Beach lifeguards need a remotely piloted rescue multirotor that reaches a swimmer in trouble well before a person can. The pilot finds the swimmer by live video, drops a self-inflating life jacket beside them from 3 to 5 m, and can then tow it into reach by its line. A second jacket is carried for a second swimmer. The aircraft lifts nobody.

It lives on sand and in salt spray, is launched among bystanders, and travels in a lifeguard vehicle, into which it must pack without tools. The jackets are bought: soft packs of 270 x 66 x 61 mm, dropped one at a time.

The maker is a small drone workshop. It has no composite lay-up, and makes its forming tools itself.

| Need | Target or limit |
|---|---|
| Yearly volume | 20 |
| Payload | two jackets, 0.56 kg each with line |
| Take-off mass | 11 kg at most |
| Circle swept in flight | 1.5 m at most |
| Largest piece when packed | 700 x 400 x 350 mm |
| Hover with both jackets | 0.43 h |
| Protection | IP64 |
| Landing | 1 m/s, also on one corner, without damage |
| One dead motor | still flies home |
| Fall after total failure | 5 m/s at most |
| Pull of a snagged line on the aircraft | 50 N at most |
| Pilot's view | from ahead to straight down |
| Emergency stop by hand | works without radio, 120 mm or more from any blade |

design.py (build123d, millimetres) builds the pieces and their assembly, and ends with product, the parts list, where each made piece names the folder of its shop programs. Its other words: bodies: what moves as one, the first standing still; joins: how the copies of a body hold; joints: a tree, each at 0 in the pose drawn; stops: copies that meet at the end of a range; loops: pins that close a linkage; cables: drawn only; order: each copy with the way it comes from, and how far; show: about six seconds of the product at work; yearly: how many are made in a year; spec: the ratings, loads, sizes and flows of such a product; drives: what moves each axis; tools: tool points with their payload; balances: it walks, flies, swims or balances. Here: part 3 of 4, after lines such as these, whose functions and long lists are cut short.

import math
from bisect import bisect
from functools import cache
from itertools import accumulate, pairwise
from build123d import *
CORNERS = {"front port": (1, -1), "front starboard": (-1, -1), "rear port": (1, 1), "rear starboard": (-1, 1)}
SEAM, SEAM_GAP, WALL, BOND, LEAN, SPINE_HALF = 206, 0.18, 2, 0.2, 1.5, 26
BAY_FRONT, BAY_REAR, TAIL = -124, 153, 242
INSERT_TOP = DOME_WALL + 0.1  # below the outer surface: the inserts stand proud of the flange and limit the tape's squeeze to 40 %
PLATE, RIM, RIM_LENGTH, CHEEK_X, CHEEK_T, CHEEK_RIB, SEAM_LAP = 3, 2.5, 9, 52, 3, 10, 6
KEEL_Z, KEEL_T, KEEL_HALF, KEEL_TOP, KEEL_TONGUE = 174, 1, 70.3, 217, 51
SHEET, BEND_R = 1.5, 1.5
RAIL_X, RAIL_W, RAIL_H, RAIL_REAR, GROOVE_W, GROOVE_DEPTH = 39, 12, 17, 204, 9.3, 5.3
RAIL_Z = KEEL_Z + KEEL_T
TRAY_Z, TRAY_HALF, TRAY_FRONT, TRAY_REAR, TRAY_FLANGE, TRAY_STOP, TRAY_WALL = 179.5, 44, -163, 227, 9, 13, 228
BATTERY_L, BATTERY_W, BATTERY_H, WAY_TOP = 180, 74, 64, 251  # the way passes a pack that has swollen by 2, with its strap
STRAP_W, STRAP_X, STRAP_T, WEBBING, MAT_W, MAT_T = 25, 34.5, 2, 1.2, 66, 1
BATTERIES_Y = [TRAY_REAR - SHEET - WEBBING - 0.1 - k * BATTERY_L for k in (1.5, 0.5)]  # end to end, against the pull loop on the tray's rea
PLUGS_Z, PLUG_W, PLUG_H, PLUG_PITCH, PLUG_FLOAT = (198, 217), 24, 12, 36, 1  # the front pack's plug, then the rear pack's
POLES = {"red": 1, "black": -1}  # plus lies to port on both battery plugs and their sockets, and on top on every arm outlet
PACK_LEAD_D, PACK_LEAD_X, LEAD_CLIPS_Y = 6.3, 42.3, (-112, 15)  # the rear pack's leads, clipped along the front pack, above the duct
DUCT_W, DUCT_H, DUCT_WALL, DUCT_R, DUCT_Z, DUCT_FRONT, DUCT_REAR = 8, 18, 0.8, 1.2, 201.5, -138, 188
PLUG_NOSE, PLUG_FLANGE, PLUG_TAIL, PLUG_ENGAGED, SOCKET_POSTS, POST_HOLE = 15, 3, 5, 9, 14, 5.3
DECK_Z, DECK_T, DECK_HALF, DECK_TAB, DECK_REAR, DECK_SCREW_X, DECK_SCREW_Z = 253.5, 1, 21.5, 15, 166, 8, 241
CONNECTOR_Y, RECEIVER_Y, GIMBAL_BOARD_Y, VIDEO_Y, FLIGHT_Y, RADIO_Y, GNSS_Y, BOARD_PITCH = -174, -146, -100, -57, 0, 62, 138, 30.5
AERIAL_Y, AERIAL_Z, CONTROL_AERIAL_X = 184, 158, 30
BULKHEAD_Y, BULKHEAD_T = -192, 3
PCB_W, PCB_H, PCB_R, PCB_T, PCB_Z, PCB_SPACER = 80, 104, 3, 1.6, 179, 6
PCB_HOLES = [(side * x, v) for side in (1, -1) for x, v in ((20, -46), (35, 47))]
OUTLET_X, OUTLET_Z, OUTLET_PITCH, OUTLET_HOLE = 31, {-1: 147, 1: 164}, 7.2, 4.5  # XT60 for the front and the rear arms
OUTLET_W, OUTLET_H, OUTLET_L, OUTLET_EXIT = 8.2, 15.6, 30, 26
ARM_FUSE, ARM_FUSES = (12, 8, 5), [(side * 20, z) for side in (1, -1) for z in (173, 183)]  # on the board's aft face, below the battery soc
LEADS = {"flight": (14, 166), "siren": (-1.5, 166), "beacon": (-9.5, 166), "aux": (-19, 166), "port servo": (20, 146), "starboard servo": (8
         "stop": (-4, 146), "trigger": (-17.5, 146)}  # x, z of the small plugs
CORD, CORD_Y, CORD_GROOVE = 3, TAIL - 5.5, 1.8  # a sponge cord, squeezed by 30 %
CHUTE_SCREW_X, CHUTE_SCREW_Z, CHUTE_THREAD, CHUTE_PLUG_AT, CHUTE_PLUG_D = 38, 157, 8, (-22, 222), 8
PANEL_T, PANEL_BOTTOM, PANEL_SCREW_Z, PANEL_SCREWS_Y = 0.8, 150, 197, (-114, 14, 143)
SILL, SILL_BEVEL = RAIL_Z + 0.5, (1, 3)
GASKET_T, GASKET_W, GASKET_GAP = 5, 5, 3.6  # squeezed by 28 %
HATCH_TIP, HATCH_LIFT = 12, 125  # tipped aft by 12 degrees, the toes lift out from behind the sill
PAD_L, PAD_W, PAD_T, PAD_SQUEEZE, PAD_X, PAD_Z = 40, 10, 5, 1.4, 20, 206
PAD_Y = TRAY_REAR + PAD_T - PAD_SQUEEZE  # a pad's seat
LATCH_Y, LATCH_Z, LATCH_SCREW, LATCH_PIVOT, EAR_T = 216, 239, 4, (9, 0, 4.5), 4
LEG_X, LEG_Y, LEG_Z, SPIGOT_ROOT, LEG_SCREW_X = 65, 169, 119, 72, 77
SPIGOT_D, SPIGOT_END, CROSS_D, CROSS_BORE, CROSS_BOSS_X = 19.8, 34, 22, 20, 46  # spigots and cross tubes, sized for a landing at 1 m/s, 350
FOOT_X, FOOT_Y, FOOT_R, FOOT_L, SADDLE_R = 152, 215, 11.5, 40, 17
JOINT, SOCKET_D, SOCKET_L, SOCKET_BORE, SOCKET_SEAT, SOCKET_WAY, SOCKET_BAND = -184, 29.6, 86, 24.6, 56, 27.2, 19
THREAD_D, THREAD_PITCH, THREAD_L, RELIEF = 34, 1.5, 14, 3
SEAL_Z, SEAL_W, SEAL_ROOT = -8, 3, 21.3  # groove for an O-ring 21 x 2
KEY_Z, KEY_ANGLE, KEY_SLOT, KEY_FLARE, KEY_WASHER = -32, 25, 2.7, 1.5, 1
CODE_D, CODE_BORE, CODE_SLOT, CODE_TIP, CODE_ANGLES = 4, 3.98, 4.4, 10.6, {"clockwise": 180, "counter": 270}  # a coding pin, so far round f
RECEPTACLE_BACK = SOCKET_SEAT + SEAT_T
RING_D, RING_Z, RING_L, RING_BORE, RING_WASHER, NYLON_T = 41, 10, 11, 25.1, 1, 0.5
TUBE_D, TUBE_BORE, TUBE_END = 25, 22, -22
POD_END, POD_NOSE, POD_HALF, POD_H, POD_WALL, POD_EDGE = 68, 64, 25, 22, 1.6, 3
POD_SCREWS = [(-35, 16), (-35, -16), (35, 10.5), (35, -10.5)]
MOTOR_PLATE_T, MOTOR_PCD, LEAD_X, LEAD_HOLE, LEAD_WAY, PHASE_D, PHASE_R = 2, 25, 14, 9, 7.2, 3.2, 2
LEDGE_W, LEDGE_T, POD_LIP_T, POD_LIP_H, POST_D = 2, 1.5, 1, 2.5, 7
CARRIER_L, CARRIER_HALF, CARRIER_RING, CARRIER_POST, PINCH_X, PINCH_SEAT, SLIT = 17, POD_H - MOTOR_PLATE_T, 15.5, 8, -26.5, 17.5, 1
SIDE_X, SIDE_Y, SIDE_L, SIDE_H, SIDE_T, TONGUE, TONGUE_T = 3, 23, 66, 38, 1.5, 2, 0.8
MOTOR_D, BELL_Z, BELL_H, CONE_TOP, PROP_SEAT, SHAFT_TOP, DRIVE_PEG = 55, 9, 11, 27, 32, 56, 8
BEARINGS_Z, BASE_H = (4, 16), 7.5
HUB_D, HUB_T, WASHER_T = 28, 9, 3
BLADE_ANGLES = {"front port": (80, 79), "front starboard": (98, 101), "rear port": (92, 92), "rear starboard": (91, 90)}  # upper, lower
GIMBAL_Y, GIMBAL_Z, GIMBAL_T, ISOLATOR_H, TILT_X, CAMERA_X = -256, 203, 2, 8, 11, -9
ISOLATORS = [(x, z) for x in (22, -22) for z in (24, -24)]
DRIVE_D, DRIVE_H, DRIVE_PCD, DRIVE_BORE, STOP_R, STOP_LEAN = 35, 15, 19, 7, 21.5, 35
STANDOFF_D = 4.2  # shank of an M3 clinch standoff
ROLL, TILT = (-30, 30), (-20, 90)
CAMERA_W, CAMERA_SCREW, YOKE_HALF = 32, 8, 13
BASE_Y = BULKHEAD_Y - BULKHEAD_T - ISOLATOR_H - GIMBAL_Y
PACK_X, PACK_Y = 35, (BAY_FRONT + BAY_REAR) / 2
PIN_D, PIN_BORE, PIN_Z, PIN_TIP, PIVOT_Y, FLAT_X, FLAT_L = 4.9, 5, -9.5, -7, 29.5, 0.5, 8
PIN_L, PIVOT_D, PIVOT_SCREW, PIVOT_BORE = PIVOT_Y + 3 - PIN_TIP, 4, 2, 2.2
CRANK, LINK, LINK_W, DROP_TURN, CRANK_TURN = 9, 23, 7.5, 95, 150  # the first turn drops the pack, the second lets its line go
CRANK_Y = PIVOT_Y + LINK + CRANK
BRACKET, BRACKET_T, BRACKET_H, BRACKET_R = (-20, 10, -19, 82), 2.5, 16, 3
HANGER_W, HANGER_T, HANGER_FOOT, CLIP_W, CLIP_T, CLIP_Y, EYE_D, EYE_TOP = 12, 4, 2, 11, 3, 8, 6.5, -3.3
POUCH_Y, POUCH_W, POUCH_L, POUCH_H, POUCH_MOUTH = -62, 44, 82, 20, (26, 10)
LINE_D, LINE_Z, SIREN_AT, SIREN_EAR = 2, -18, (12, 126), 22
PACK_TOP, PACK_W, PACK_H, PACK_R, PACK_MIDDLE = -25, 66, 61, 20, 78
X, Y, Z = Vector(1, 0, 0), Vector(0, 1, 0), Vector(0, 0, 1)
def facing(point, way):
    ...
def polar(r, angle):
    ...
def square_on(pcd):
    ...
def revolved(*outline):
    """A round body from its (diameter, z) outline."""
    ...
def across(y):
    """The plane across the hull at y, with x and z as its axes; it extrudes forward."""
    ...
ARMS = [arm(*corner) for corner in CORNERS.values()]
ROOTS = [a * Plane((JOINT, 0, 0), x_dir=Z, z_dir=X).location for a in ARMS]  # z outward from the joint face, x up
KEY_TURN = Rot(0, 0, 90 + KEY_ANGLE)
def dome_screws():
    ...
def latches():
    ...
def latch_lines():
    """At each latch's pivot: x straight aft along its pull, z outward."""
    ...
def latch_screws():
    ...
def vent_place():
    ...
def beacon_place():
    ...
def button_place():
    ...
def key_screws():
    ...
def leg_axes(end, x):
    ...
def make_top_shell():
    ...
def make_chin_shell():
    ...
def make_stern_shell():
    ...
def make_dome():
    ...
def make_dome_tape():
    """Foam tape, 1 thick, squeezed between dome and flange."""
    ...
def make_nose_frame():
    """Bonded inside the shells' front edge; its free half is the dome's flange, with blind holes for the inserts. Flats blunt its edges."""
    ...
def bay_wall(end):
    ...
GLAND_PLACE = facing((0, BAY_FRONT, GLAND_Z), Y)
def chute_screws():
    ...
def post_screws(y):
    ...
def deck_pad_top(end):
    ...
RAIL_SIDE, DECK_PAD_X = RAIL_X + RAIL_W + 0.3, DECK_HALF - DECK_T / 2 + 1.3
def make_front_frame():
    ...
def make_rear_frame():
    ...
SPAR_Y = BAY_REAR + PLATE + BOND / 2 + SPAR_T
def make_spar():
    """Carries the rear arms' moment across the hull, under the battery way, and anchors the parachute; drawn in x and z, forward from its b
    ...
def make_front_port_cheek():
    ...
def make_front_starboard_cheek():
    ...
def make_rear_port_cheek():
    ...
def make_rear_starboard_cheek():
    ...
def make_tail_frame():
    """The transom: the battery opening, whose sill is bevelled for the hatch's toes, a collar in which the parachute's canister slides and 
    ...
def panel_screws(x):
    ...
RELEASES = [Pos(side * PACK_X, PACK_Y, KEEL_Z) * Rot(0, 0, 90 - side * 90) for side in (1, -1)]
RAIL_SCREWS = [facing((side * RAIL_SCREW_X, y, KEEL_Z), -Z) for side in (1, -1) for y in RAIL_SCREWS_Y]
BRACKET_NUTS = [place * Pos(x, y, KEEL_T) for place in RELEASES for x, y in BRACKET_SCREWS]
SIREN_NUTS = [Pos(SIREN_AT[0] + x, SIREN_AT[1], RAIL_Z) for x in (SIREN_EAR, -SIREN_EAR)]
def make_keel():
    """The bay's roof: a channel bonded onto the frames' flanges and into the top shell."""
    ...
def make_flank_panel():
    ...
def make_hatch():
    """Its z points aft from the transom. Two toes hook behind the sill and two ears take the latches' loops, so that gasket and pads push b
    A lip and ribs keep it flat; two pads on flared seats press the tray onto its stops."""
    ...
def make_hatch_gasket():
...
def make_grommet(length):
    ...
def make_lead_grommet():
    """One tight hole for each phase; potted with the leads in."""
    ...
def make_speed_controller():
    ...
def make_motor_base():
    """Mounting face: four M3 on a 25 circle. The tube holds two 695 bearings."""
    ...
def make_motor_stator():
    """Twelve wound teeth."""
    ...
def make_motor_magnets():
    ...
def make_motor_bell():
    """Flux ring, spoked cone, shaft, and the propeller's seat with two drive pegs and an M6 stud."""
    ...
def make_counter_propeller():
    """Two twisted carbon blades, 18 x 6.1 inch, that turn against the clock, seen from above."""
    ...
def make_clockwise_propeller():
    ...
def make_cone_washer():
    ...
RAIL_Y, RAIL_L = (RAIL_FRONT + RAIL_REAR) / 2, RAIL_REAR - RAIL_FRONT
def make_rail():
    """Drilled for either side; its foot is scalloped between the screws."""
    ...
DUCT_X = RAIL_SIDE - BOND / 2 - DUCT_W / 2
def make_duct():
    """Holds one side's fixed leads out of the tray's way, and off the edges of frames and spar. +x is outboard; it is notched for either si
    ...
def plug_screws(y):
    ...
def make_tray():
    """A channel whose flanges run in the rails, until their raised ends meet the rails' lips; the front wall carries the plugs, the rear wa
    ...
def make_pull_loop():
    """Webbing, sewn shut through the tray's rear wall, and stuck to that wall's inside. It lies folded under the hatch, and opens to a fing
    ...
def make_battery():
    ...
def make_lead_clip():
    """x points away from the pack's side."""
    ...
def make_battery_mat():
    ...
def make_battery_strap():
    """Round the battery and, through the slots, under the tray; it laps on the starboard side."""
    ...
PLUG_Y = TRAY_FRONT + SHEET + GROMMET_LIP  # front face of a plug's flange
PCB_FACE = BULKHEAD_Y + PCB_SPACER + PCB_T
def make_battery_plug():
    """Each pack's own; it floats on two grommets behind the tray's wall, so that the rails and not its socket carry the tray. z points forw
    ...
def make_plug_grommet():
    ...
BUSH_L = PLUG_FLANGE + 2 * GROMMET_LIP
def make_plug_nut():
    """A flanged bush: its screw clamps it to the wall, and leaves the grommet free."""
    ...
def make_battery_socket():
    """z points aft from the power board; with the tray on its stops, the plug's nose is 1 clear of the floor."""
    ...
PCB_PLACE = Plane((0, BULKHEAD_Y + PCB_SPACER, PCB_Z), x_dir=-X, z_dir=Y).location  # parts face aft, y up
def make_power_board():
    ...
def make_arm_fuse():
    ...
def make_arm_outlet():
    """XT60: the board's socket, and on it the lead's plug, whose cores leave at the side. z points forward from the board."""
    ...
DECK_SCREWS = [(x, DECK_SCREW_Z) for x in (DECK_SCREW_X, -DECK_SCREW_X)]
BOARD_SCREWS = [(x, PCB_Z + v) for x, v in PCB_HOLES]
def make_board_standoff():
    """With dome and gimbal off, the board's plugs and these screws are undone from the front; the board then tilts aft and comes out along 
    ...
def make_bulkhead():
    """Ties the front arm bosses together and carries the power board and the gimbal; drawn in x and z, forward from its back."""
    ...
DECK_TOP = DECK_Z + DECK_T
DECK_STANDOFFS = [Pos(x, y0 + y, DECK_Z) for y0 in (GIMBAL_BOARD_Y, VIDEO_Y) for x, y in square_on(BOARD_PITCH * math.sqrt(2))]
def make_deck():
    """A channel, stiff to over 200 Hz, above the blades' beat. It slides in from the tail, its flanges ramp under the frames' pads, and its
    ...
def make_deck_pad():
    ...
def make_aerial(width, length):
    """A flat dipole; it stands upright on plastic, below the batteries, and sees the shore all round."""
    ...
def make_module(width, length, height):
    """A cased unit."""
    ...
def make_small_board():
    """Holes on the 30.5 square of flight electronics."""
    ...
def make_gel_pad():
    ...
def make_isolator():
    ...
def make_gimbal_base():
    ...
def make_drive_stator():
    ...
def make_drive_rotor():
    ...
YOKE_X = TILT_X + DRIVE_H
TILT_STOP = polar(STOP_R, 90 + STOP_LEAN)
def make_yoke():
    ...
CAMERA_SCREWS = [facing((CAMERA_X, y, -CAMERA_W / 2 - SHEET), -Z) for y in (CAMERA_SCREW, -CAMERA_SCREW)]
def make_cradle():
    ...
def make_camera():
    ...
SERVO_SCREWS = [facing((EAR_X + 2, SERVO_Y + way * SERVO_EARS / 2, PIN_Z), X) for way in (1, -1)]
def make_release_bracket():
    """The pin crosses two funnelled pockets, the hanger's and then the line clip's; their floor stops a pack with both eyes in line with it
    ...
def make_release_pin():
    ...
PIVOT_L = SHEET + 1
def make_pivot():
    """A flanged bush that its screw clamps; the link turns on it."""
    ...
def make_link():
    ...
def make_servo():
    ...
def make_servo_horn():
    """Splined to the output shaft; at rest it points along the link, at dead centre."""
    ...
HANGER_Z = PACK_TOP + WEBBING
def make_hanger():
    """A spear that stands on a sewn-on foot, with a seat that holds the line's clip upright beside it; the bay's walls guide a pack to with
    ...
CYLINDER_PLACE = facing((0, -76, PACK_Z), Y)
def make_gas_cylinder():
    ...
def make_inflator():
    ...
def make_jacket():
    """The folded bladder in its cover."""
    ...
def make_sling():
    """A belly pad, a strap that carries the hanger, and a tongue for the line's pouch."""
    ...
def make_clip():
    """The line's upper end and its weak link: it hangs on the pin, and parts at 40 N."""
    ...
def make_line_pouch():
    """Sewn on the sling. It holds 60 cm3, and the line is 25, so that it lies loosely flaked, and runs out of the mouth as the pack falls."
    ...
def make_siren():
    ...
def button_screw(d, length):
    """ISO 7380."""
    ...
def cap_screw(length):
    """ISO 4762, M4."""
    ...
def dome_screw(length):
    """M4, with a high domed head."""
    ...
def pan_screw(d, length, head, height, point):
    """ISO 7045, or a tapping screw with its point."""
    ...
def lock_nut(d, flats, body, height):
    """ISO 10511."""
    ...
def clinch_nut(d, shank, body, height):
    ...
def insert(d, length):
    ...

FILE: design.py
def make_gland():
    """M12 x 1.5."""
    with BuildPart() as part:
        add(revolved((6.5, -8), (12, -8), (12, 5.5), (16.7, 5.5), (16.7, 16), (12, 22), (6.5, 22)))
        with BuildSketch():
            RegularPolygon(7.5, 6, major_radius=False)
            Circle(3.25, mode=Mode.SUBTRACT)
        extrude(amount=3.5)
    return part.part


def thin_nut(flats, height):
    """M12."""
    with BuildPart() as part:
        with BuildSketch():
            RegularPolygon(flats / 2, 6, major_radius=False)
            Circle(6, mode=Mode.SUBTRACT)
        extrude(amount=-height)
    return part.part


def dowel(d, length):
    """ISO 2338."""
    c = d / 10
    return revolved((0, 0), (d - 2 * c, 0), (d, c), (d, length - c), (d - 2 * c, length), (0, length))


def o_ring(bore, cord):
    with BuildPart() as part:
        Torus((bore + cord) / 2, cord / 2)
    return part.part


def make_motor_bearing():
    """695: 5 x 13 x 4."""
    return revolved((5.04, 0), (7.6, 0), (7.6, 0.3), (11, 0.3), (11, 0), (13, 0), (13, 4), (11, 4), (11, 3.7), (7.6, 3.7), (7.6, 4), (5.04, 4))


# Places

PODS = [a * Rot(flip, 0, 0) for a in ARMS for flip in (0, 180)]  # upper, then lower, for each arm
MOTORS = [pod * Pos(0, 0, POD_H) for pod in PODS]
ROTORS = [motor * Rot(0, 0, angle * (1 - k % 2 * 2)) for k, (motor, angle) in enumerate(zip(MOTORS, sum(BLADE_ANGLES.values(), ())))]
ROTOR_NAMES = [f"{corner} {level} rotor" for corner in CORNERS for level in ("upper", "lower")]
CLOCKWISE, COUNTER, RED_NUTS = (0, 3, 5, 6), (1, 2, 4, 7), (2, 4)
BLACK_NUTS = [k for k in range(8) if k not in RED_NUTS]
PROPELLERS = [rotor * Pos(0, 0, PROP_SEAT + HUB_T / 2) * Rot(k % 2 * 180, 0, 0) for k, rotor in enumerate(ROTORS)]
SIDES = [pod * across(-SIDE_Y).location for pod in PODS]
GIMBAL = Pos(0, GIMBAL_Y, GIMBAL_Z)
DRIVES = [GIMBAL * across(BASE_Y - GIMBAL_T).location, GIMBAL * Plane((YOKE_X, 0, 0), x_dir=Y, z_dir=-X).location]  # roll, tilt
TRANSOM = Plane((0, TAIL, 0), x_dir=-X, z_dir=Y).location
BATTERIES = [Pos(0, y, TRAY_Z + SHEET + MAT_T) for y in BATTERIES_Y]
PIVOTS = [release * facing((FLAT_X, y, PIN_Z), X) for release in RELEASES for y in (PIVOT_Y, PIVOT_Y + LINK)]
KEYED = [root * KEY_TURN for root in ROOTS]
HANDS = ["clockwise" if 2 * n in CLOCKWISE else "counter" for n in range(4)]
CLOCKWISE_ROOTS, COUNTER_ROOTS = ([place for place, own in zip(KEYED, HANDS) if own == hand] for hand in CODE_ANGLES)
OUTLETS = [across(PCB_FACE - PCB_T).location * Pos(side * OUTLET_X, OUTLET_Z[end]) for side, end in CORNERS.values()]
CROSSES = [Pos(0, end * LEG_Y, LEG_Z) for end in (-1, 1)]
AERIALS = {"video": Plane((CHEEK_X + CHEEK_T, AERIAL_Y, AERIAL_Z), x_dir=Y, z_dir=X).location, "telemetry": Plane((-CHEEK_X - CHEEK_T, AERIAL_Y, AERIAL_Z), x_dir=-Y, z_dir=-X).location,
           "control": across(BAY_FRONT - PLATE).location * Pos(CONTROL_AERIAL_X, AERIAL_Z - 22)}
PADS = [Pos(0, BATTERIES_Y[0] - (BATTERY_L + PAD_W) / 2, TRAY_Z + SHEET),
        *(across(PAD_Y).location * Pos(x, PAD_Z) * Rot(0, 0, 90) for x in (PAD_X, -PAD_X))]
LEG_SPARS = [leg_spar_plane(*corner).location for corner in CORNERS.values()]
SKIDS = [Plane((side * FOOT_X, 0, FOOT_R), x_dir=X * side, z_dir=Y).location for side in (1, -1)]

if __name__ == "__main__":
    m3x5, m3x6, m3x8, m3x10, m3x12, m3x30 = (button_screw(3, length) for length in (5, 6, 8, 10, 12, 30))
    m4x6, m4x10, m4x50, m6_nut = dome_screw(6), dome_screw(10), cap_screw(50), lock_nut(6, 10, 5.2, 7)
    m25x5, m25x8, tapping, small_tapping = pan_screw(2.5, 5, 5, 2.1, 0.3), pan_screw(2.5, 8, 5, 2.1, 0.3), pan_screw(2.9, 9.5, 5.5, 2.4, 2.3), pan_screw(2.2, 6.5, 4.2, 1.8, 1.7)
    m3_clinch, m4_clinch, m3_insert, m4_insert = clinch_nut(3, 4.2, 6.3, 1.5), clinch_nut(4, 5.4, 7.9, 2), insert(3, 4), insert(4, 6)
    m3_nylon = make_spacer(7, 3.2, NYLON_T)

    def copies(shape, places):
        return [place * shape for place in places]

    assembly = Compound(children=[
        Location() * make_keel(),  # Keel-1
        Location() * make_top_shell(),  # Top shell-1
        Location() * make_chin_shell(),  # Chin shell-1
        Location() * make_stern_shell(),  # Stern shell-1
        Location() * make_nose_frame(),  # Nose frame-1
        Location() * make_front_frame(),  # Front frame-1
        Location() * make_rear_frame(),  # Rear frame-1
        across(SPAR_Y).location * make_spar(),  # Spar-1
        Location() * make_tail_frame(),  # Tail frame-1
        Location() * make_front_port_cheek(),  # Front port cheek-1
        Location() * make_front_starboard_cheek(),  # Front starboard cheek-1
        Location() * make_rear_port_cheek(),  # Rear port cheek-1
        Location() * make_rear_starboard_cheek(),  # Rear starboard cheek-1
        Location() * make_dome(),  # Dome-1
        Location() * make_dome_tape(),  # Dome tape-1
        *copies(m3_insert, [place * Pos(0, 0, -INSERT_TOP) for place in dome_screws()]),  # Dome insert
        *copies(m3_nylon, dome_screws()),  # Dome washer
        *copies(m3x6, [place * Pos(0, 0, NYLON_T) for place in dome_screws()]),  # Dome screw
        *copies(make_flank_panel(), [Plane((x, PACK_Y, (SEAM + PANEL_BOTTOM) / 2), x_dir=Y, z_dir=X).location for x in (KEEL_HALF, -KEEL_HALF - PANEL_T)]),  # Flank panel
        *copies(m4_clinch, [place * Rot(180, 0, 0) for place in panel_screws(KEEL_HALF - KEEL_T)]),  # Panel nut
        *copies(m4x6, panel_screws(KEEL_HALF + PANEL_T)),  # Panel screw
        TRANSOM * make_hatch(),  # Hatch-1
        TRANSOM * Pos(0, 0, GASKET_GAP - GASKET_T) * make_hatch_gasket(),  # Hatch gasket-1
        *copies(make_pad(), PADS),  # Pad
        *copies(make_latch_base(), latches()),  # Latch base
        *copies(make_latch_lever(), [line.location for line in latch_lines()]),  # Latch lever
        *copies(tapping, [place * Pos(0, 0, 1) for place in latch_screws()]),  # Latch screw
        vent_place() * make_vent(),  # Vent-1
        beacon_place() * Pos(0, 0, BOND * 0.75) * make_beacon(),  # Beacon-1
        button_place() * make_button(),  # Arming button-1
        button_place() * Pos(0, 0, -WALL - 0.4) * thin_nut(14, 2),  # Button nut-1
        Location() * make_parachute(),  # Parachute-1
        across(CORD_Y).location * make_parachute_seal(),  # Parachute seal-1
        CHUTE_PLUG_PLACE * make_parachute_plug(),  # Parachute plug-1
        *copies(m3_nylon, chute_screws()),  # Parachute washer
        *copies(m3x12, [place * Pos(0, 0, NYLON_T) for place in chute_screws()]),  # Parachute screw
        GLAND_PLACE * make_gland(),  # Gland-1
        *copies(thin_nut(15, 2.8), [GLAND_PLACE * Pos(0, 0, -PLATE), vent_place() * Pos(0, 0, -WALL - BOND)]),  # Gland nut
        Location() * make_front_port_leg(),  # Front port leg-1
        Location() * make_front_starboard_leg(),  # Front starboard leg-1
        Location() * make_rear_port_leg(),  # Rear port leg-1
        Location() * make_rear_starboard_leg(),  # Rear starboard leg-1
        *copies(make_leg_spar(), LEG_SPARS),  # Leg spar
        *copies(make_skid(), SKIDS),  # Skid
        *copies(small_tapping, [foot_screw(*corner) for corner in CORNERS.values()]),  # Foot screw
        *copies(make_cross_tube(), CROSSES),  # Cross tube
        *copies(make_leg_core(), [cross * Rot(0, 90, 0) for cross in CROSSES]),  # Leg core
        *copies(m4_insert, leg_axes(-1, SPIGOT_END) + leg_axes(1, SPIGOT_END)),  # Leg insert
        *copies(m4x50, leg_axes(-1, LEG_SCREW_X) + leg_axes(1, LEG_SCREW_X)),  # Leg screw
        *copies(make_socket(), CLOCKWISE_ROOTS),  # Socket
        *copies(make_counter_socket(), COUNTER_ROOTS),  # Counter socket
        *copies(dowel(CODE_D, CODE_D), [place * code_place(hand, CODE_TIP) for place, hand in zip(KEYED, HANDS)]),  # Coding pin
        *copies(make_arm_receptacle(), KEYED),  # Arm receptacle
        *copies(make_spacer(6, 2.6, KEY_WASHER), key_screws()),  # Key washer
        *copies(m25x8, [place * Pos(0, 0, KEY_WASHER) for place in key_screws()]),  # Key screw
        *copies(make_ferrule(), CLOCKWISE_ROOTS),  # Ferrule
        *copies(make_counter_ferrule(), COUNTER_ROOTS),  # Counter ferrule
        *copies(o_ring(21, 2), [root * Pos(0, 0, SEAL_Z) for root in ROOTS]),  # O-ring
        *copies(o_ring(TUBE_D, 2.5), [root * Pos(0, 0, (COLLAR_TOP + RING_Z) / 2) for root in ROOTS]),  # Collar O-ring
        *copies(make_arm_plug(), KEYED),  # Arm plug
        *copies(make_collar(), ROOTS),  # Collar
        *copies(make_stop_ring(), ROOTS),  # Stop ring
        *copies(make_spacer(6, 3.2, RING_WASHER), [root * facing((RING_D / 2, 0, RING_SCREW_Z), X) for root in ROOTS]),  # Ring washer
        *copies(m3x10, [root * facing((RING_D / 2 + RING_WASHER, 0, RING_SCREW_Z), X) for root in ROOTS]),  # Ring screw
        *copies(make_tube(), ROOTS),  # Arm tube
        *copies(make_tube_bung(), [a * CARRIER_PLACE * Pos(0, 0, -7) for a in ARMS]),  # Tube bung
        *copies(make_carrier(), [a * CARRIER_PLACE for a in ARMS]),  # Carrier
        *copies(m3x30, [a * Pos(PINCH_X, POD_SCREWS[0][1], PINCH_SEAT) for a in ARMS]),  # Pinch screw
        *copies(m3x5, [a * Pos(PINCH_X, 0, CARRIER_RING) for a in ARMS]),  # Tube screw
        *copies(make_spacer(POST_D, 4, 2 * CARRIER_HALF), [a * Pos(x, y, -CARRIER_HALF) for a in ARMS for x, y in POD_SCREWS[2:]]),  # Pod post
        *copies(make_pod_shell(), PODS),  # Pod shell
        *copies(make_side_plate(), SIDES),  # Side plate
        *copies(make_speed_controller(), [side * Pos(8, 0, 0) for side in SIDES]),  # Speed controller
        *copies(make_motor_plate(), [pod * Pos(0, 0, CARRIER_HALF) for pod in PODS]),  # Motor plate
        *copies(make_lead_grommet(), [pod * Pos(LEAD_X, 0, CARRIER_HALF) for pod in PODS]),  # Grommet
        *copies(m4x10, [motor * Pos(x, y) for motor in MOTORS for x, y in POD_SCREWS]),  # Pod screw
        *copies(m3x6, [pod * facing((x, y, CARRIER_HALF), -Z) for pod in PODS for x, y in square_on(MOTOR_PCD)]),  # Motor screw
        *copies(make_motor_base(), MOTORS),  # Motor base
        *copies(make_motor_stator(), MOTORS),  # Motor stator
        *copies(make_motor_bearing(), [motor * Pos(0, 0, z) for motor in MOTORS for z in BEARINGS_Z]),  # Motor bearing
        *copies(make_motor_bell(), ROTORS),  # Motor bell
        *copies(make_motor_magnets(), ROTORS),  # Motor magnets
        *copies(make_clockwise_propeller(), [PROPELLERS[k] for k in CLOCKWISE]),  # Clockwise propeller
        *copies(make_counter_propeller(), [PROPELLERS[k] for k in COUNTER]),  # Counter propeller
        *copies(make_cone_washer(), [rotor * Pos(0, 0, PROP_SEAT + HUB_T) for rotor in ROTORS]),  # Cone washer
        *copies(m6_nut, [ROTORS[k] * Pos(0, 0, PROP_SEAT + HUB_T + WASHER_T) for k in BLACK_NUTS]),  # Black nut
        *copies(m6_nut, [ROTORS[k] * Pos(0, 0, PROP_SEAT + HUB_T + WASHER_T) for k in RED_NUTS]),  # Red nut
        *copies(make_rail(), [Pos(side * RAIL_X, RAIL_Y, RAIL_Z) * Rot(0, 0, 90 - side * 90) for side in (1, -1)]),  # Rail
        *copies(tapping, RAIL_SCREWS),  # Rail screw
        *copies(make_duct(), [Pos(side * DUCT_X, 0, DUCT_Z) * Rot(0, 90 - side * 90, 0) for side in (1, -1)]),  # Duct
        Location() * make_tray(),  # Tray-1
        Location() * make_pull_loop(),  # Pull loop-1
        *copies(make_battery(), BATTERIES),  # Battery
        Pos(0, sum(BATTERIES_Y) / 2, TRAY_Z + SHEET) * make_battery_mat(),  # Battery mat-1
        *copies(make_battery_strap(), BATTERIES),  # Battery strap
        *copies(make_lead_clip(), [Pos(BATTERY_W / 2, y, PLUGS_Z[1] + PACK_LEAD_D / 2) for y in LEAD_CLIPS_Y]),  # Lead clip
        *copies(make_battery_plug(), [across(PLUG_Y).location * Pos(0, z) for z in PLUGS_Z]),  # Battery plug
        *copies(make_plug_grommet(), plug_screws(TRAY_FRONT + SHEET)),  # Plug grommet
        *copies(make_plug_nut(), plug_screws(TRAY_FRONT + SHEET)),  # Plug nut
        *copies(m3x6, plug_screws(TRAY_FRONT)),  # Plug screw
        across(BULKHEAD_Y).location * make_bulkhead(),  # Bulkhead-1
        *copies(m3_insert, post_screws(BULKHEAD_Y)),  # Post insert
        *copies(m3x8, post_screws(BULKHEAD_Y - BULKHEAD_T)),  # Post screw
        PCB_PLACE * make_power_board(),  # Power board-1
        *copies(make_battery_socket(), [PCB_PLACE * Pos(0, z - PCB_Z, PCB_T) for z in PLUGS_Z]),  # Battery socket
        *copies(make_arm_outlet(), OUTLETS),  # Arm outlet
        *copies(make_arm_fuse(), [PCB_PLACE * Pos(x, z - PCB_Z, PCB_T) for x, z in ARM_FUSES]),  # Arm fuse
        *copies(make_board_standoff(), [PCB_PLACE * Pos(x, v) for x, v in PCB_HOLES]),  # Board standoff
        *copies(lock_nut(3, 5.5, 2.4, 4), [PCB_PLACE * Pos(x, v, PCB_T) for x, v in PCB_HOLES]),  # Board nut
        *copies(m3x6, [facing((x, BULKHEAD_Y - BULKHEAD_T, z), -Y) for x, z in BOARD_SCREWS]),  # Board screw
        Location() * make_deck(),  # Deck-1
        *copies(make_deck_pad(), [Pos(side * DECK_PAD_X, bay_wall(end) + end * RIM_LENGTH / 2, deck_pad_top(end)) for side, end in CORNERS.values()]),  # Deck pad
        *copies(m3_clinch, [facing((x, BULKHEAD_Y + DECK_T, z), Y) for x, z in DECK_SCREWS]),  # Deck nut
        *copies(m3x6, [facing((x, BULKHEAD_Y - BULKHEAD_T, z), -Y) for x, z in DECK_SCREWS]),  # Deck screw
        *copies(make_spacer(STANDOFF_D, 3, 6), DECK_STANDOFFS),  # Deck standoff
        *copies(m3x5, [place * Pos(0, 0, 6 + PCB_T) for place in DECK_STANDOFFS]),  # Module screw
        Pos(0, GIMBAL_BOARD_Y, DECK_Z + 6) * make_small_board(),  # Gimbal controller-1
        Pos(0, VIDEO_Y, DECK_Z + 6) * make_small_board(),  # Video transmitter-1
        *copies(make_gel_pad(), [Pos(x, FLIGHT_Y + y, DECK_TOP) for x in (14, -14) for y in (22, -22)]),  # Gel pad
        Pos(0, FLIGHT_Y, DECK_TOP + 3) * make_module(38, 55, 15),  # Flight controller-1
        Pos(0, RADIO_Y, DECK_TOP) * make_module(28, 45, 11),  # Telemetry radio-1
        Pos(0, GNSS_Y, DECK_TOP) * make_module(36, 36, 12),  # Satellite receiver-1
        Pos(0, RECEIVER_Y, DECK_TOP) * Rot(0, 0, 90) * make_module(16, 28, 7),  # Control receiver-1
        Pos(0, CONNECTOR_Y, DECK_TOP) * make_module(30, 26, 10),  # Deck connector-1
        AERIALS["video"] * make_aerial(8, 28),  # Video aerial-1
        AERIALS["telemetry"] * make_aerial(10, 48),  # Telemetry aerial-1
        AERIALS["control"] * make_aerial(8, 50),  # Control aerial-1
        *copies(make_isolator(), [facing((x, BULKHEAD_Y - BULKHEAD_T, GIMBAL_Z + z), -Y) for x, z in ISOLATORS]),  # Isolator
        GIMBAL * across(BASE_Y).location * make_gimbal_base(),  # Gimbal base-1
        *copies(m3x5, [DRIVES[0] * Pos(x, z) for x, z in ISOLATORS]),  # Gimbal screw
        *copies(make_drive_stator(), DRIVES),  # Gimbal stator
        *copies(make_drive_rotor(), DRIVES),  # Gimbal rotor
        *copies(m25x5, [drive * facing((x, y, -GIMBAL_T), -Z) for drive in DRIVES for x, y in square_on(DRIVE_PCD)]),  # Stator screw
        *copies(m25x5, [drive * Pos(x, y, DRIVE_H + t) for drive, t in zip(DRIVES, (GIMBAL_T, SHEET)) for x, y in square_on(DRIVE_PCD)]),  # Rotor screw
        *copies(make_grommet(GIMBAL_T), [DRIVES[0] * Pos(0, 0, -GIMBAL_T), DRIVES[0] * facing((0, 0, DRIVE_H + GIMBAL_T), -Z), DRIVES[1] * Pos(0, 0, -GIMBAL_T)]),  # Gimbal grommet
        DRIVES[1] * facing((0, 0, DRIVE_H + SHEET), -Z) * make_grommet(SHEET),  # Cradle grommet-1
        *copies(make_spacer(STANDOFF_D, 3, 20), [GIMBAL * facing((0, BASE_Y, -STOP_R), -Y), GIMBAL * facing((YOKE_X + GIMBAL_T, *TILT_STOP), -X)]),  # Stop pin
        GIMBAL * make_yoke(),  # Yoke-1
        GIMBAL * make_cradle(),  # Cradle-1
        GIMBAL * make_camera(),  # Camera-1
        *copies(m25x5, [GIMBAL * place for place in CAMERA_SCREWS]),  # Camera screw
        GIMBAL * Pos(CAMERA_X, 4, CAMERA_W / 2) * make_module(14, 16, 3),  # Camera sensor-1
        *copies(m3_clinch, BRACKET_NUTS + SIREN_NUTS),  # Keel nut
        *copies(make_release_bracket(), RELEASES),  # Release bracket
        *copies(m3x5, [place * facing((0, 0, -KEEL_T - BRACKET_T), -Z) for place in BRACKET_NUTS + SIREN_NUTS]),  # Bay screw
        *copies(make_servo(), RELEASES),  # Servo
        *copies(make_servo_horn(), RELEASES),  # Servo horn
        *copies(small_tapping, [release * place for release in RELEASES for place in SERVO_SCREWS]),  # Servo screw
        *copies(make_release_pin(), [release * Pos(0, PIN_TIP, PIN_Z) * Rot(-90, 0, 0) for release in RELEASES]),  # Release pin
        *copies(make_link(), [release * Plane((FLAT_X + 0.1, PIVOT_Y + LINK / 2, PIN_Z), x_dir=Y, z_dir=X).location for release in RELEASES]),  # Link
        *copies(make_pivot(), PIVOTS),  # Pivot
        *copies(pan_screw(2, 5, 4, 1.6, 0.25), [place * Pos(0, 0, PIVOT_L) for place in PIVOTS]),  # Pivot screw
        *copies(make_line_pouch(), [release * Pos(0, POUCH_Y, HANGER_Z) for release in RELEASES]),  # Line pouch
        Pos(*SIREN_AT, KEEL_Z) * make_siren(),  # Siren-1
        *copies(make_hanger(), RELEASES),  # Hanger
        *copies(make_sling(), RELEASES),  # Sling
        *copies(make_jacket(), RELEASES),  # Jacket
        *copies(make_gas_cylinder(), [release * CYLINDER_PLACE for release in RELEASES]),  # Gas cylinder
        *copies(make_inflator(), [release * CYLINDER_PLACE for release in RELEASES]),  # Inflator
        *copies(make_clip(), RELEASES),  # Breakaway clip
    ])


# The product

def each(name, *numbers):
    return [f"{name}-{n}" for n in numbers]


def all_of(name, count):
    return each(name, *range(1, count + 1))


def point(place, *at):
    return list((place * Pos(*at)).position)


def way(place, *direction):
    return list((place * Pos(*direction)).position - place.position)

def put(names, direction, travel, **more):
    return {"put": [names] if isinstance(names, str) else names, "from": list(direction), "travel": travel, **more}


def first(*names):
    return {"put": list(names)}


def group(name, steps, direction, travel, **more):
    return [{"group": name, "steps": steps}, put("@" + name, direction, travel, **more)]


def one_by_one(name, places, travel):
    return [put(f"{name}-{k}", way(place, 0, 0, 1), travel) for k, place in enumerate(places, 1)]


def made(name, material, finish, *threads):
    return {name: {"folder": name.lower().replace(" ", "_"), "material": material, "finish": finish, **({"threads": list(threads)} if threads else {})}}


def unit(what, material, finish, grams, *threads):
    return {"bought": what, "material": material, "finish": finish, "grams": grams, **({"threads": list(threads)} if threads else {})}


def standard(what, *names, finish="stainless steel"):
    return {name: {"bought": what, "finish": finish} for name in names}


def thread(d, pitch, start, end, male=False):
    return {"male": male, "d": d, "pitch": pitch, "from": list(start), "to": list(end)}


ALUMINIUM, SHEET_ALUMINIUM, STAINLESS, BRONZE, ACETAL = "aluminium 6061-T6", "aluminium 5052-H32", "stainless steel 316", "phosphor bronze", "acetal (POM)"
HARD_ALUMINIUM = "aluminium 7075-T6"
RED, BLACK, SLATE, ANODISED = "#d9141e paint", "#17171a plastic", "#48494d paint", "#1b1b1e anodised"
MOTOR = "brushless outrunner motor 5008, 340 rpm/V, 22.2 V, 600 W"
GIMBAL_MOTOR = "gimbal motor 2804, 12 V, hollow shaft, with bearings and magnetic encoder"
SERVO = "waterproof mini servo 5 V, 0.5 N m"
LATCH = "stainless over-centre toggle latch, 30 mm"
JACKET = "self-inflating life jacket 150 N, packed, with sling"
RED_SCREW = "red anodised 7075 aluminium dome head socket screw M4 x {}, with locking patch"
LEGS, CHEEKS = ([f"{corner.capitalize()} {what}" for corner in CORNERS] for what in ("leg", "cheek"))
SHELLS = ["Top shell", "Chin shell", "Stern shell"]
SETS = {"port": 1, "starboard": 2}

PIECES = {
    **{k: v for name in SHELLS for k, v in made(name, "PC", RED).items()},
    **{k: v for name in [*LEGS, "Pod shell"] for k, v in made(name, "ASA", RED).items()},
    **{k: v for name in ("Nose frame", *CHEEKS, "Leg core", "Hanger") for k, v in made(name, "ASA", BLACK).items()},
    **{k: v for name in ("Keel", "Tray", "Deck", "Bulkhead", "Gimbal base", "Yoke", "Cradle") for k, v in made(name, SHEET_ALUMINIUM, ANODISED).items()},
    **{k: v for name in ("Front frame", "Rear frame", "Tail frame") for k, v in made(name, "ASA", "#c8141e plastic").items()},
    **made("Dome", "PC", "#141418 clear"),
    **made("Flank panel", SHEET_ALUMINIUM, SLATE),
    **made("Hatch", "ASA", "#3a3b3e plastic"),
    **made("Hatch gasket", "foam", "black foam"),
    **made("Pad", "foam", "black foam"),
    **{k: v for name in ("Socket", "Counter socket") for k, v in made(name, ALUMINIUM, ANODISED, thread(THREAD_D, THREAD_PITCH, (0, 0, 0), (0, 0, -THREAD_L), male=True)).items()},
    **made("Collar", ACETAL, "#62666c plastic", thread(THREAD_D, THREAD_PITCH, (0, 0, COLLAR_THREAD), (0, 0, 0))),
    **made("Ferrule", ALUMINIUM, ANODISED),
    **made("Counter ferrule", ALUMINIUM, ANODISED),
    **made("Stop ring", ACETAL, "#2a2a2d plastic"),
    **made("Carrier", ALUMINIUM, "aluminium"),
    **made("Motor plate", ALUMINIUM, ANODISED),
    **made("Spar", ALUMINIUM, ANODISED),
    **made("Leg spar", HARD_ALUMINIUM, ANODISED),
    **made("Side plate", ALUMINIUM, "#c4c6ca paint"),
    **made("Rail", ACETAL, "white plastic"),
    **made("Duct", "ABS", "grey plastic"),
    **made("Release bracket", ACETAL, BLACK),
    **{k: v for name in ("Release pin", "Link") for k, v in made(name, STAINLESS, "stainless steel").items()},
    **made("Pivot", BRONZE, "bronze"),
    **made("Power board", "FR4", "green plastic"),
    "Dome tape": unit("self-adhesive EPDM foam tape 10 x 1", "foam", "black foam", 2),
    "Latch base": unit(LATCH, STAINLESS, "stainless steel", 3),
    "Latch lever": unit(LATCH, STAINLESS, "stainless steel", 6),
    "Vent": unit("membrane pressure vent M12 x 1.5, IP68", "PA6", BLACK, 3, thread(12, 1.5, (0, 0, 0), (0, 0, -9), male=True)),
    "Gland nut": unit("gland lock nut M12 x 1.5", "PA6", BLACK, 0.5, thread(12, 1.5, (0, 0, 0), (0, 0, -2.8))),
    "Beacon": unit("sealed LED beacon 12 V 1 W", "PC", "#e8e8ec plastic", 6),
    "Arming button": unit("sealed latching mushroom stop switch 12 mm, normally closed, 30 V 1 A", ALUMINIUM, "#c8323c paint", 8, thread(12, 0.75, (0, 0, 0), (0, 0, -10), male=True)),
    "Button nut": unit("panel nut M12 x 0.75, 14 across flats", STAINLESS, "stainless steel", 0.9, thread(12, 0.75, (0, 0, 0), (0, 0, -2))),
    # The canister holds a 2 m canopy, which brakes a fall to 4.8 m/s. The trigger first opens the stop loop, which cuts and brakes the rotors, and fires 0.3 s later, when they stand.
    # Gas throws the canopy aft in its bag, 92 wide, through the 149 between the rear rotors' discs; the bag opens only at the end of the bridle, 1.7 m behind them
    "Parachute": unit("parachute 2 m in a bag, with 2 m bridle, gas launcher and a trigger with its own cell, sensors, radio and stop contact, 5 V, in a watertight canister", "ABS", BLACK, 325,
                      *[thread(3, 0.5, (x, SPAR_Y, CHUTE_SCREW_Z), (x, SPAR_Y + CHUTE_THREAD, CHUTE_SCREW_Z)) for x in (CHUTE_SCREW_X, -CHUTE_SCREW_X)]),
    "Parachute seal": unit("closed-cell EPDM sponge cord 3 x 3, 240 long, its ends bonded", "foam", "black foam", 0.5),
    "Parachute plug": unit("sealed right-angle push-pull plug, keyed, 6 poles", "PA6", BLACK, 3),
    "Cross tube": unit("roll-wrapped carbon fibre tube 22 x 20, 126 long, both ends mitred", "carbon fibre", "#202022 plastic", 11),
    "Skid": unit("roll-wrapped carbon fibre tube 12 x 10, 430 long, cross-drilled", "carbon fibre", "#202022 plastic", 23),
    "Arm tube": unit("roll-wrapped carbon fibre tube 25 x 22, 158 long, cross-drilled", "carbon fibre", "#202022 plastic", 27),
    "Arm plug": unit("keyed round connector plug, 2 x 60 A and 4 signal poles", "PA6", BLACK, 6),
    "Arm receptacle": unit("keyed round connector receptacle, 2 x 60 A and 4 signal poles", "PA6", BLACK, 9),
    "Tube bung": unit("multi-hole cable seal 22 x 5", "silicone", "black rubber", 1.8),
    "Ring washer": unit("nylon sealing washer 6 x 3.2 x 1", "PA6", BLACK, 0.03),
    "Key washer": unit("nylon sealing washer 6 x 2.6 x 1", "PA6", BLACK, 0.03),
    "Pod post": unit("aluminium spacer M4 x 40, tapped through", ALUMINIUM, "aluminium", 3, thread(4, 0.7, (0, 0, 0), (0, 0, 2 * CARRIER_HALF))),
    "Speed controller": unit("potted brushless speed controller 40 A, 25.2 V, IP67, with brake input", "epoxy", BLACK, 18),
    "Grommet": unit("rubber grommet 9 x 2 with three holes of 3.2", "rubber EPDM", "black rubber", 0.2),
    "Pod screw": unit(RED_SCREW.format(10), ALUMINIUM, "#c8323c anodised", 0.7, thread(4, 0.7, (0, 0, 0), (0, 0, -10), male=True)),
    "Panel screw": unit(RED_SCREW.format(6), ALUMINIUM, "#c8323c anodised", 0.6, thread(4, 0.7, (0, 0, 0), (0, 0, -6), male=True)),
    "Gimbal grommet": unit("rubber sleeve grommet 9 x 7.2 x 2", "rubber EPDM", "black rubber", 0.1),
    "Cradle grommet": unit("rubber sleeve grommet 9 x 7.2 x 1.5", "rubber EPDM", "black rubber", 0.1),
    "Motor base": unit(MOTOR, ALUMINIUM, BLACK, 16, *[thread(3, 0.5, (x, y, 0), (x, y, BASE_H)) for x, y in square_on(MOTOR_PCD)]),
    "Motor stator": unit(MOTOR, "copper", "copper", 68),
    "Motor bearing": unit(MOTOR, STAINLESS, "stainless steel", 2.5),
    "Motor bell": unit(MOTOR, ALUMINIUM, BLACK, 34, thread(6, 1, (0, 0, SHAFT_TOP), (0, 0, PROP_SEAT + HUB_T), male=True)),
    "Motor magnets": unit(MOTOR, "neodymium", "nickel", 14),
    "Clockwise propeller": unit("carbon propeller 18 x 6.1 inch, clockwise", "carbon fibre", "#303033 plastic", 30),
    "Counter propeller": unit("carbon propeller 18 x 6.1 inch, counter-clockwise", "carbon fibre", "#303033 plastic", 30),
    "Cone washer": unit("propeller cone washer 6 x 20", ALUMINIUM, BLACK, 1.7),
    "Battery": unit("lithium polymer battery 22.2 V 16 Ah with protection and thermistor", "PVC", "#25324a plastic", 1750),
    "Battery mat": unit("self-adhesive anti-slip foam mat 356 x 66 x 1", "foam", "black foam", 4),
    "Battery strap": unit("hook-and-loop strap 25 x 2", "fabric", "black fabric", 9),
    "Lead clip": unit("self-adhesive clip for two cables of 6.3", "PA6", BLACK, 0.7),
    "Pull loop": unit("polyester webbing loop 20 wide", "fabric", "#ff6a1e fabric", 2),
    "Battery plug": unit("keyed anti-spark floating panel plug, 2 x 150 A and a signal pole", "PA6", "yellow plastic", 12),
    "Plug grommet": unit("rubber grommet 7.5 x 4.5 x 3", "rubber EPDM", "black rubber", 0.2),
    "Plug nut": unit("flanged threaded bush M3, 4.5 x 5", STAINLESS, "stainless steel", 0.8, thread(3, 0.5, (0, 0, 0), (0, 0, -BUSH_L - 1))),
    "Battery socket": unit("keyed board socket, 2 x 150 A and a signal pole", "PA6", "yellow plastic", 10),
    "Arm outlet": unit("XT60 board socket with right-angle cable plug, 60 A, mated", "PA6", "yellow plastic", 7),
    "Arm fuse": unit("board-mounted fuse 60 A, 32 V", "FR4", "white plastic", 1.5),
    "Board standoff": unit("hexagon standoff M3 x 6, male and female", ALUMINIUM, "aluminium", 0.5, thread(3, 0.5, (0, 0, 6), (0, 0, 0), male=True), thread(3, 0.5, (0, 0, -PCB_SPACER), (0, 0, 4.5 - PCB_SPACER))),
    "Gimbal controller": unit("two-axis gimbal controller board 12 V", "FR4", "#1d5a35 plastic", 9),
    "Video transmitter": unit("video transmitter board 5.8 GHz, 12 V 4 W", "FR4", "#1d5a35 plastic", 11),
    "Gel pad": unit("self-adhesive damping gel pad 8 x 8 x 3", "silicone", "blue rubber", 0.2),
    "Flight controller": unit("flight controller 5 V with two supply inputs, gyros, accelerometers and barometer", "ABS", BLACK, 37),
    "Telemetry radio": unit("telemetry radio 868 MHz 5 V", "ABS", BLACK, 14),
    "Satellite receiver": unit("satellite receiver with compass, 5 V", "ABS", "white plastic", 18),
    "Control receiver": unit("radio control receiver 2.4 GHz 5 V", "ABS", BLACK, 4),
    "Video aerial": unit("self-adhesive dipole aerial 5.8 GHz, omnidirectional", "FR4", BLACK, 0.5),
    "Telemetry aerial": unit("self-adhesive meander dipole aerial 868 MHz, omnidirectional", "FR4", BLACK, 1),
    "Control aerial": unit("self-adhesive dipole aerial 2.4 GHz, omnidirectional", "FR4", BLACK, 0.8),
    "Deck connector": unit("latching plug and socket, 60 poles of 3 A and 3 coaxial ones, mated", "PA6", BLACK, 9),
    "Deck pad": unit("self-adhesive rubber pad 7 x 5 x 3", "rubber EPDM", "black rubber", 0.1),
    "Isolator": unit("silicone isolator 8 x 8, M3 stud and M3 socket", "silicone", "blue rubber", 1.2, thread(3, 0.5, (0, 0, 0), (0, 0, -4), male=True), thread(3, 0.5, (0, 0, ISOLATOR_H), (0, 0, 3.5))),
    "Gimbal stator": unit(GIMBAL_MOTOR, ALUMINIUM, BLACK, 22, *[thread(2.5, 0.45, (x, y, 0), (x, y, 4)) for x, y in square_on(DRIVE_PCD)]),
    "Gimbal rotor": unit(GIMBAL_MOTOR, ALUMINIUM, BLACK, 18, *[thread(2.5, 0.45, (x, y, DRIVE_H), (x, y, DRIVE_H - 4)) for x, y in square_on(DRIVE_PCD)]),
    "Camera": unit("HD video camera 12 V 2 W", ALUMINIUM, BLACK, 75, *[thread(2.5, 0.45, point(p, 0, 0, -SHEET), point(p, 0, 0, -6.5)) for p in CAMERA_SCREWS]),
    "Camera sensor": unit("inertial sensor module 5 V", "ABS", BLACK, 1),
    "Servo": unit(SERVO, "PA6", "blue plastic", 23),
    "Servo horn": unit(SERVO, ALUMINIUM, "aluminium", 2, thread(PIVOT_SCREW, 0.4, (FLAT_X, CRANK_Y - CRANK, PIN_Z), (FLAT_X - 3, CRANK_Y - CRANK, PIN_Z))),
    "Line pouch": unit("floating polypropylene line 2 mm, 600 N, 8 m, in a pouch", "fabric", "yellow fabric", 22),
    "Siren": unit("waterproof piezo siren 12 V 2 W", "ABS", BLACK, 18),
    "Jacket": unit(JACKET, "fabric", "#ff6a1e fabric", 330),
    "Gas cylinder": unit(JACKET, "mild steel S235", "zinc steel", 135),
    "Inflator": unit(JACKET, "PA6", "yellow plastic", 45),
    "Sling": unit(JACKET, "fabric", "black fabric", 16),
    "Breakaway clip": unit("breakaway line clip 40 N", ACETAL, "yellow plastic", 0.6),
    **standard("ISO7380 M3x5", "Tube screw", "Module screw", "Gimbal screw", "Bay screw"),
    **standard("ISO7380 M3x6", "Dome screw", "Motor screw", "Plug screw", "Deck screw", "Board screw"),
    **standard("ISO7380 M3x8", "Post screw"),
    **standard("ISO7380 M3x10", "Ring screw"),
    **standard("ISO7380 M3x12", "Parachute screw"),
    **standard("ISO7380 M3x30", "Pinch screw"),
    **standard("ISO4762 M4x50", "Leg screw"),
    **standard("NYLON M3", "Dome washer", "Parachute washer", finish=BLACK),
    **standard("ISO2338 4x4", "Coding pin"),
    **standard("ISO7045 M2x5", "Pivot screw"),
    **standard("ISO7045 M2.5x5", "Stator screw", "Rotor screw", "Camera screw"),
    **standard("ISO7045 M2.5x8", "Key screw"),
    **standard("TAPPING 2.9x9.5", "Latch screw", "Rail screw"),
    **standard("TAPPING 2.2x6.5", "Servo screw", "Foot screw"),
    **standard("ISO10511 M3", "Board nut"),
    **standard("ISO7040 M6", "Black nut", finish="black paint"),
    **standard("ISO7040 M6", "Red nut", finish="#c8323c paint"),
    **standard("CLINCH M3", "Deck nut", "Keel nut"),
    **standard("CLINCH M4", "Panel nut"),
    **standard("STANDOFF M3x6", "Deck standoff"),
    **standard("INSERT M3x4", "Dome insert", "Post insert", finish="brass"),
    **standard("INSERT M4x6", "Leg insert", finish="brass"),
    **standard("STANDOFF M3x20", "Stop pin"),
    **standard("ORING 21x2", "O-ring", finish="black rubber"),
    **standard("ORING 25x2.5", "Collar O-ring", finish="black rubber"),
    **standard("GLAND M12", "Gland", finish=BLACK),
}


def numbered_in(name, members, k):
    return each(name, members.index(k) + 1) if k in members else []


def propeller_of(k):
    return numbered_in("Clockwise propeller", CLOCKWISE, k) + numbered_in("Counter propeller", COUNTER, k)


def nut_of(k):
    return numbered_in("Black nut", BLACK_NUTS, k) + numbered_in("Red nut", RED_NUTS, k)


def handed(name, n):
    """The socket or the ferrule of arm n."""
    hand = HANDS[n - 1]
    return f"{name if hand == 'clockwise' else 'Counter ' + name.lower()}-{HANDS[:n].count(hand)}"


def four(name, n):
    return each(name, *range(4 * n - 3, 4 * n + 1))


def two(name, n):
    return each(name, 2 * n - 1, 2 * n)


BODIES = {
    "hull": ["Keel-1"],
    **{name: [f"Motor bell-{k + 1}", f"Motor magnets-{k + 1}", f"Cone washer-{k + 1}", *propeller_of(k), *nut_of(k)] for k, name in enumerate(ROTOR_NAMES)},
    "yoke": ["Gimbal rotor-1", "Yoke-1", "Gimbal stator-2", "Stop pin-2", *each("Gimbal grommet", 2, 3), *four("Rotor screw", 1), *four("Stator screw", 2)],
    "camera": ["Gimbal rotor-2", "Cradle-1", "Camera-1", "Camera sensor-1", "Cradle grommet-1", *four("Rotor screw", 2), *all_of("Camera screw", 2)],
    "hatch": ["Hatch-1", "Hatch gasket-1", "Pad-2", "Pad-3"],
    "tray": ["Tray-1", "Pull loop-1", "Pad-1", "Battery mat-1", *(c for name in ("Battery", "Battery strap", "Battery plug", "Lead clip") for c in all_of(name, 2)),
             *(c for name in ("Plug grommet", "Plug nut", "Plug screw") for c in all_of(name, 4))],
}
for side, n in SETS.items():
    BODIES |= {f"{side} latch": [f"Latch lever-{n}"], f"{side} crank": [f"Servo horn-{n}", f"Pivot-{2 * n}", f"Pivot screw-{2 * n}"],
               f"{side} link": [f"Link-{n}"], f"{side} pin": [f"Release pin-{n}", f"Pivot-{2 * n - 1}", f"Pivot screw-{2 * n - 1}"],
               f"{side} jacket": [f"{name}-{n}" for name in ("Jacket", "Gas cylinder", "Inflator", "Sling", "Hanger", "Line pouch")], f"{side} clip": [f"Breakaway clip-{n}"]}

# Hull, spar, ducts, sockets, ferrules, cross tubes and skids are bonded. Pod seams, motor and side plates, grommets, the legs' saddles, gland and vent with their nuts, button, beacon and receptacles are bedded in neutral silicone.
# Each leg's spar is potted in toughened epoxy, which fills the pocket to its mouth and keeps salt water and the carbon tube off the metal.
# Machine screws have a nylon locking patch, and those through the skin, the keel or a stop ring get silicone under the head; liquid thread locker is barred, as it cracks PC and ASA.
JOINS = [
    *([f"{a}-1", f"{b}-1", "glue"] for a, others in {
        "Keel": ["Front frame", "Rear frame", "Top shell"],
        "Front frame": [*CHEEKS[:2], "Gland", "Gland nut", "Control aerial"], "Spar": ["Rear frame", *CHEEKS[2:]], CHEEKS[2]: ["Video aerial"], CHEEKS[3]: ["Telemetry aerial"],
        "Top shell": ["Nose frame", "Front frame", "Rear frame", "Tail frame", "Vent", "Arming button", *CHEEKS],
        "Chin shell": ["Nose frame", "Front frame", "Top shell", "Beacon", *CHEEKS[:2], *LEGS[:2]],
        "Stern shell": ["Rear frame", "Tail frame", "Top shell", *CHEEKS[2:], *LEGS[2:]],
        "Nose frame": ["Dome tape"], "Hatch": ["Hatch gasket"], "Camera": ["Camera sensor"],
        "Deck": ["Telemetry radio", "Satellite receiver", "Control receiver", "Deck connector"]}.items() for b in others),
    ["Top shell-1", "Gland nut-2", "glue"], ["Tray-1", "Pad-1", "glue"], ["Tray-1", "Battery mat-1", "glue"], ["Hatch-1", "Pad-2", "glue"], ["Hatch-1", "Pad-3", "glue"], ["Tray-1", "Pull loop-1", "glue"],
    *([duct, f"{frame}-1", "glue"] for duct in all_of("Duct", 2) for frame in ("Front frame", "Rear frame", "Spar")),
    *(["Battery-1", clip, "glue"] for clip in all_of("Lead clip", 2)), ["Parachute plug-1", "Parachute-1", "press"],
    *(["Power board-1", socket, "solder"] for socket in all_of("Battery socket", 2) + all_of("Arm outlet", 4) + all_of("Arm fuse", 4)), ["Stop pin-1", "Gimbal base-1", "press"], ["Stop pin-2", "Yoke-1", "press"],
    *([f"Gimbal grommet-{n}", f"{plate}-1", "press"] for n, plate in enumerate(("Gimbal base", "Yoke", "Yoke"), 1)), ["Cradle grommet-1", "Cradle-1", "press"],
    *([pad, other, "glue"] for pad in all_of("Gel pad", 4) for other in ("Deck-1", "Flight controller-1")),
    *([copy, host, "press"] for name, count, host in (("Dome insert", 14, "Nose frame-1"), ("Panel nut", 6, "Keel-1"), ("Keel nut", 8, "Keel-1"),
                                                      ("Deck nut", 2, "Deck-1"), ("Deck standoff", 8, "Deck-1")) for copy in all_of(name, count)),
    *([f"Speed controller-{n}", f"Side plate-{n}", "glue"] for n in range(1, 9)),
    *([other, f"Pod shell-{n}", "glue"] for n in range(1, 9) for other in (f"Side plate-{n}", f"Motor plate-{n}", f"Arm tube-{(n + 1) // 2}")),
    *([f"Grommet-{n}", f"Motor plate-{n}", "press"] for n in range(1, 9)),
]
for n, cheek in enumerate(CHEEKS, 1):
    JOINS += [*([handed("Socket", n), other, "glue"] for other in (f"{cheek}-1", "Top shell-1", "Stern shell-1" if n > 2 else "Chin shell-1", f"Arm receptacle-{n}")), [f"Coding pin-{n}", handed("Socket", n), "press"],
              [f"Cross tube-{(n + 1) // 2}", f"{cheek}-1", "glue"], [f"Leg insert-{n}", f"Leg core-{(n + 1) // 2}", "press"], [f"Post insert-{n}", f"{CHEEKS[n > 2]}-1", "press"],
              [f"Deck pad-{n}", "Rear frame-1" if n > 2 else "Front frame-1", "glue"], [f"Plug grommet-{n}", f"Battery plug-{(n + 1) // 2}", "press"],
              [*two("Pod shell", n), "glue"], [f"Tube bung-{n}", f"Arm tube-{n}", "press"],
              *([handed("Ferrule", n), f"{other}-{n}", "glue"] for other in ("Arm plug", "Arm tube")), [f"Carrier-{n}", f"Arm tube-{n}", "clamp"], [f"{LEGS[n - 1]}-1", f"Skid-{2 - n % 2}", "glue"],
              [f"Leg spar-{n}", f"{LEGS[n - 1]}-1", "glue"]]
for n in SETS.values():
    JOINS += [[f"Line pouch-{n}", f"Sling-{n}", "sew"], [f"Hanger-{n}", f"Sling-{n}", "sew"], [f"Leg core-{n}", f"Cross tube-{n}", "glue"],
              [f"Battery strap-{n}", f"Battery-{n}", "tie"]]  # the strap closes by hook and loop

CRANK_END = polar(CRANK, CRANK_TURN)
PIN_TRAVEL = CRANK - CRANK_END[0] + LINK - math.sqrt(LINK ** 2 - CRANK_END[1] ** 2)
DROP = KEEL_Z + PACK_TOP - PACK_H - WEBBING - 2
TRAY_TRAVEL = TAIL - TRAY_FRONT + 25
UNLATCHED = {"port latch": 80, "starboard latch": 80}
SILL_EDGE, HATCH_WAY = [0, TAIL - PLATE, SILL - SILL_BEVEL[1]], [0, *polar(1, 90 - HATCH_TIP)]
JOINTS = [
    *({"name": name, "type": "hinge", "on": "hull", "moves": name, "at": point(motor, 0, 0, BELL_Z), "axis": way(ARMS[k // 2], 0, 0, 1 if k in COUNTER else -1)}
      for k, (name, motor) in enumerate(zip(ROTOR_NAMES, MOTORS))),
    {"name": "camera roll", "type": "hinge", "on": "hull", "moves": "yoke", "at": point(DRIVES[0], 0, 0, 5), "axis": [0, 1, 0], "range": list(ROLL)},
    {"name": "camera tilt", "type": "hinge", "on": "yoke", "moves": "camera", "at": point(DRIVES[1], 0, 0, 5), "axis": [1, 0, 0], "range": list(TILT)},
    # Shut, the hatch is held by its toes and both latches; unlatched, it is tipped and lifted off by hand
    {"name": "hatch", "type": "turn-slide", "on": "hull", "moves": "hatch", "at": SILL_EDGE, "axis": HATCH_WAY, "about": [-1, 0, 0], "range": {"turn": [0, HATCH_TIP], "slide": [0, HATCH_LIFT]},
     "comes_out": True, "after": UNLATCHED | {"hatch.turn": HATCH_TIP}, "holds_by": "hand"},
    {"name": "tray", "type": "slide", "on": "hull", "moves": "tray", "at": [0, 0, TRAY_Z], "axis": [0, 1, 0], "range": [0, TRAY_TRAVEL], "comes_out": True,
     "after": UNLATCHED | {"hatch.turn": HATCH_TIP, "hatch.slide": HATCH_LIFT}},
]
for (side, n), release, latch in zip(SETS.items(), RELEASES, latches()):
    JOINTS += [
        {"name": f"{side} latch", "type": "hinge", "on": "hull", "moves": f"{side} latch", "at": point(latch, *LATCH_PIVOT), "axis": way(latch, 0, -1, 0), "range": [0, 80], "holds_by": [f"Latch lever-{n}", f"Latch base-{n}"]},
        {"name": f"{side} release", "type": "hinge", "on": "hull", "moves": f"{side} crank", "at": point(release, -6, CRANK_Y, PIN_Z), "axis": way(release, 1, 0, 0), "range": [0, CRANK_TURN]},
        {"name": f"{side} link", "type": "hinge", "on": f"{side} crank", "moves": f"{side} link", "at": point(release, FLAT_X + 1, CRANK_Y - CRANK, PIN_Z), "axis": way(release, 1, 0, 0)},
        {"name": f"{side} pin", "type": "slide", "on": "hull", "moves": f"{side} pin", "at": point(release, 0, 17, PIN_Z), "axis": way(release, 0, 1, 0), "range": [0, PIN_TRAVEL]},
        # The pack is dropped from 3 to 5 m, so it reaches the water on a slack line, and can be towed. The pin's second step then drops the clip, and all the line with it;
        {"name": f"{side} drop", "type": "slide", "on": "hull", "moves": f"{side} jacket", "at": point(release, 0, 0, PIN_Z), "axis": [0, 0, -1], "range": [0, DROP], "comes_out": True,
         "after": {f"{side} release": DROP_TURN}, "holds_by": "load"},
        {"name": f"{side} line", "type": "slide", "on": "hull", "moves": f"{side} clip", "at": point(release, 0, CLIP_Y, PIN_Z), "axis": [0, 0, -1], "range": [0, DROP], "comes_out": True,
         "after": {f"{side} release": CRANK_TURN, f"{side} drop": DROP}, "holds_by": "load"}]


def cable(d, colour, *through, place=Location(), body="hull"):
    """Each stop is a point and a direction in that place's frame, and may name another body."""
    return {"d": d, "finish": f"{colour} rubber", "through": [[stop[2] if len(stop) > 2 else body, point(place, *stop[0]), way(place, *stop[1])] for stop in through]}


def smooth(start, points, end):
    """The stops of an even curve from one stop, through these points, to another."""
    places = [Vector(*p) for p in (start[0], *points, end[0])]
    legs = [b - a for a, b in pairwise(places)]
    return [start, *((p, (u.normalized() * v.length + v.normalized() * u.length).normalized()) for p, (u, v) in zip(points, pairwise(legs))), end]


def on_side(side, stops):
    """Stops drawn for the port side."""
    return [[(side * x, y, z) for x, y, z in stop] for stop in stops]


def from_board(lead, ahead=4):
    """Forward out of a small plug."""
    x, z = LEADS[lead]
    return (x, PCB_FRONT - ahead, z), -Y


def from_outlet(end, colour):
    return (OUTLET_X + OUTLET_W / 2, PCB_FRONT - OUTLET_EXIT, OUTLET_Z[end] + POLES[colour] * OUTLET_PITCH / 2), X


def from_connector(k):
    return (15, CONNECTOR_Y - 9 + 3.5 * k, DECK_TOP + 5), X


def from_pack_plug(k, colour, *direction):
    return (POLES[colour] * SOCKET_POSTS / 2, PLUG_Y + PLUG_FLANGE + PLUG_TAIL, PLUGS_Z[k]), direction


def in_duct(lead, y):
    x, z = LANES[lead]
    return (DUCT_X + x, y, DUCT_Z + z), Y


def into_arm(n, x):
    """Along a socket's bore to its receptacle."""
    return [(point(ROOTS[n], x, 0, -z), way(ROOTS[n], 0, 0, 1)) for z in (SOCKET_L, RECEPTACLE_BACK)]


def along_deck(x, z, y):
    """From the deck's connector aft, over the units, to this place."""
    return [((x, CONNECTOR_Y + 13, DECK_TOP + 8.5), (0, 1, 0.3)), ((x, RECEIVER_Y + 10, z), Y), ((x, y, z), Y)]


PCB_FRONT, CABLES = PCB_FACE - PCB_T, []
LANES = {"aerial": (-1.8, 6.7), "white": (1.6, 6.4), "red": (0, 1.9), "black": (0, -2.6), "trigger": (-1.5, -6.5), "stop": (1.6, -6.6)}  # outboard and up from a duct's middle
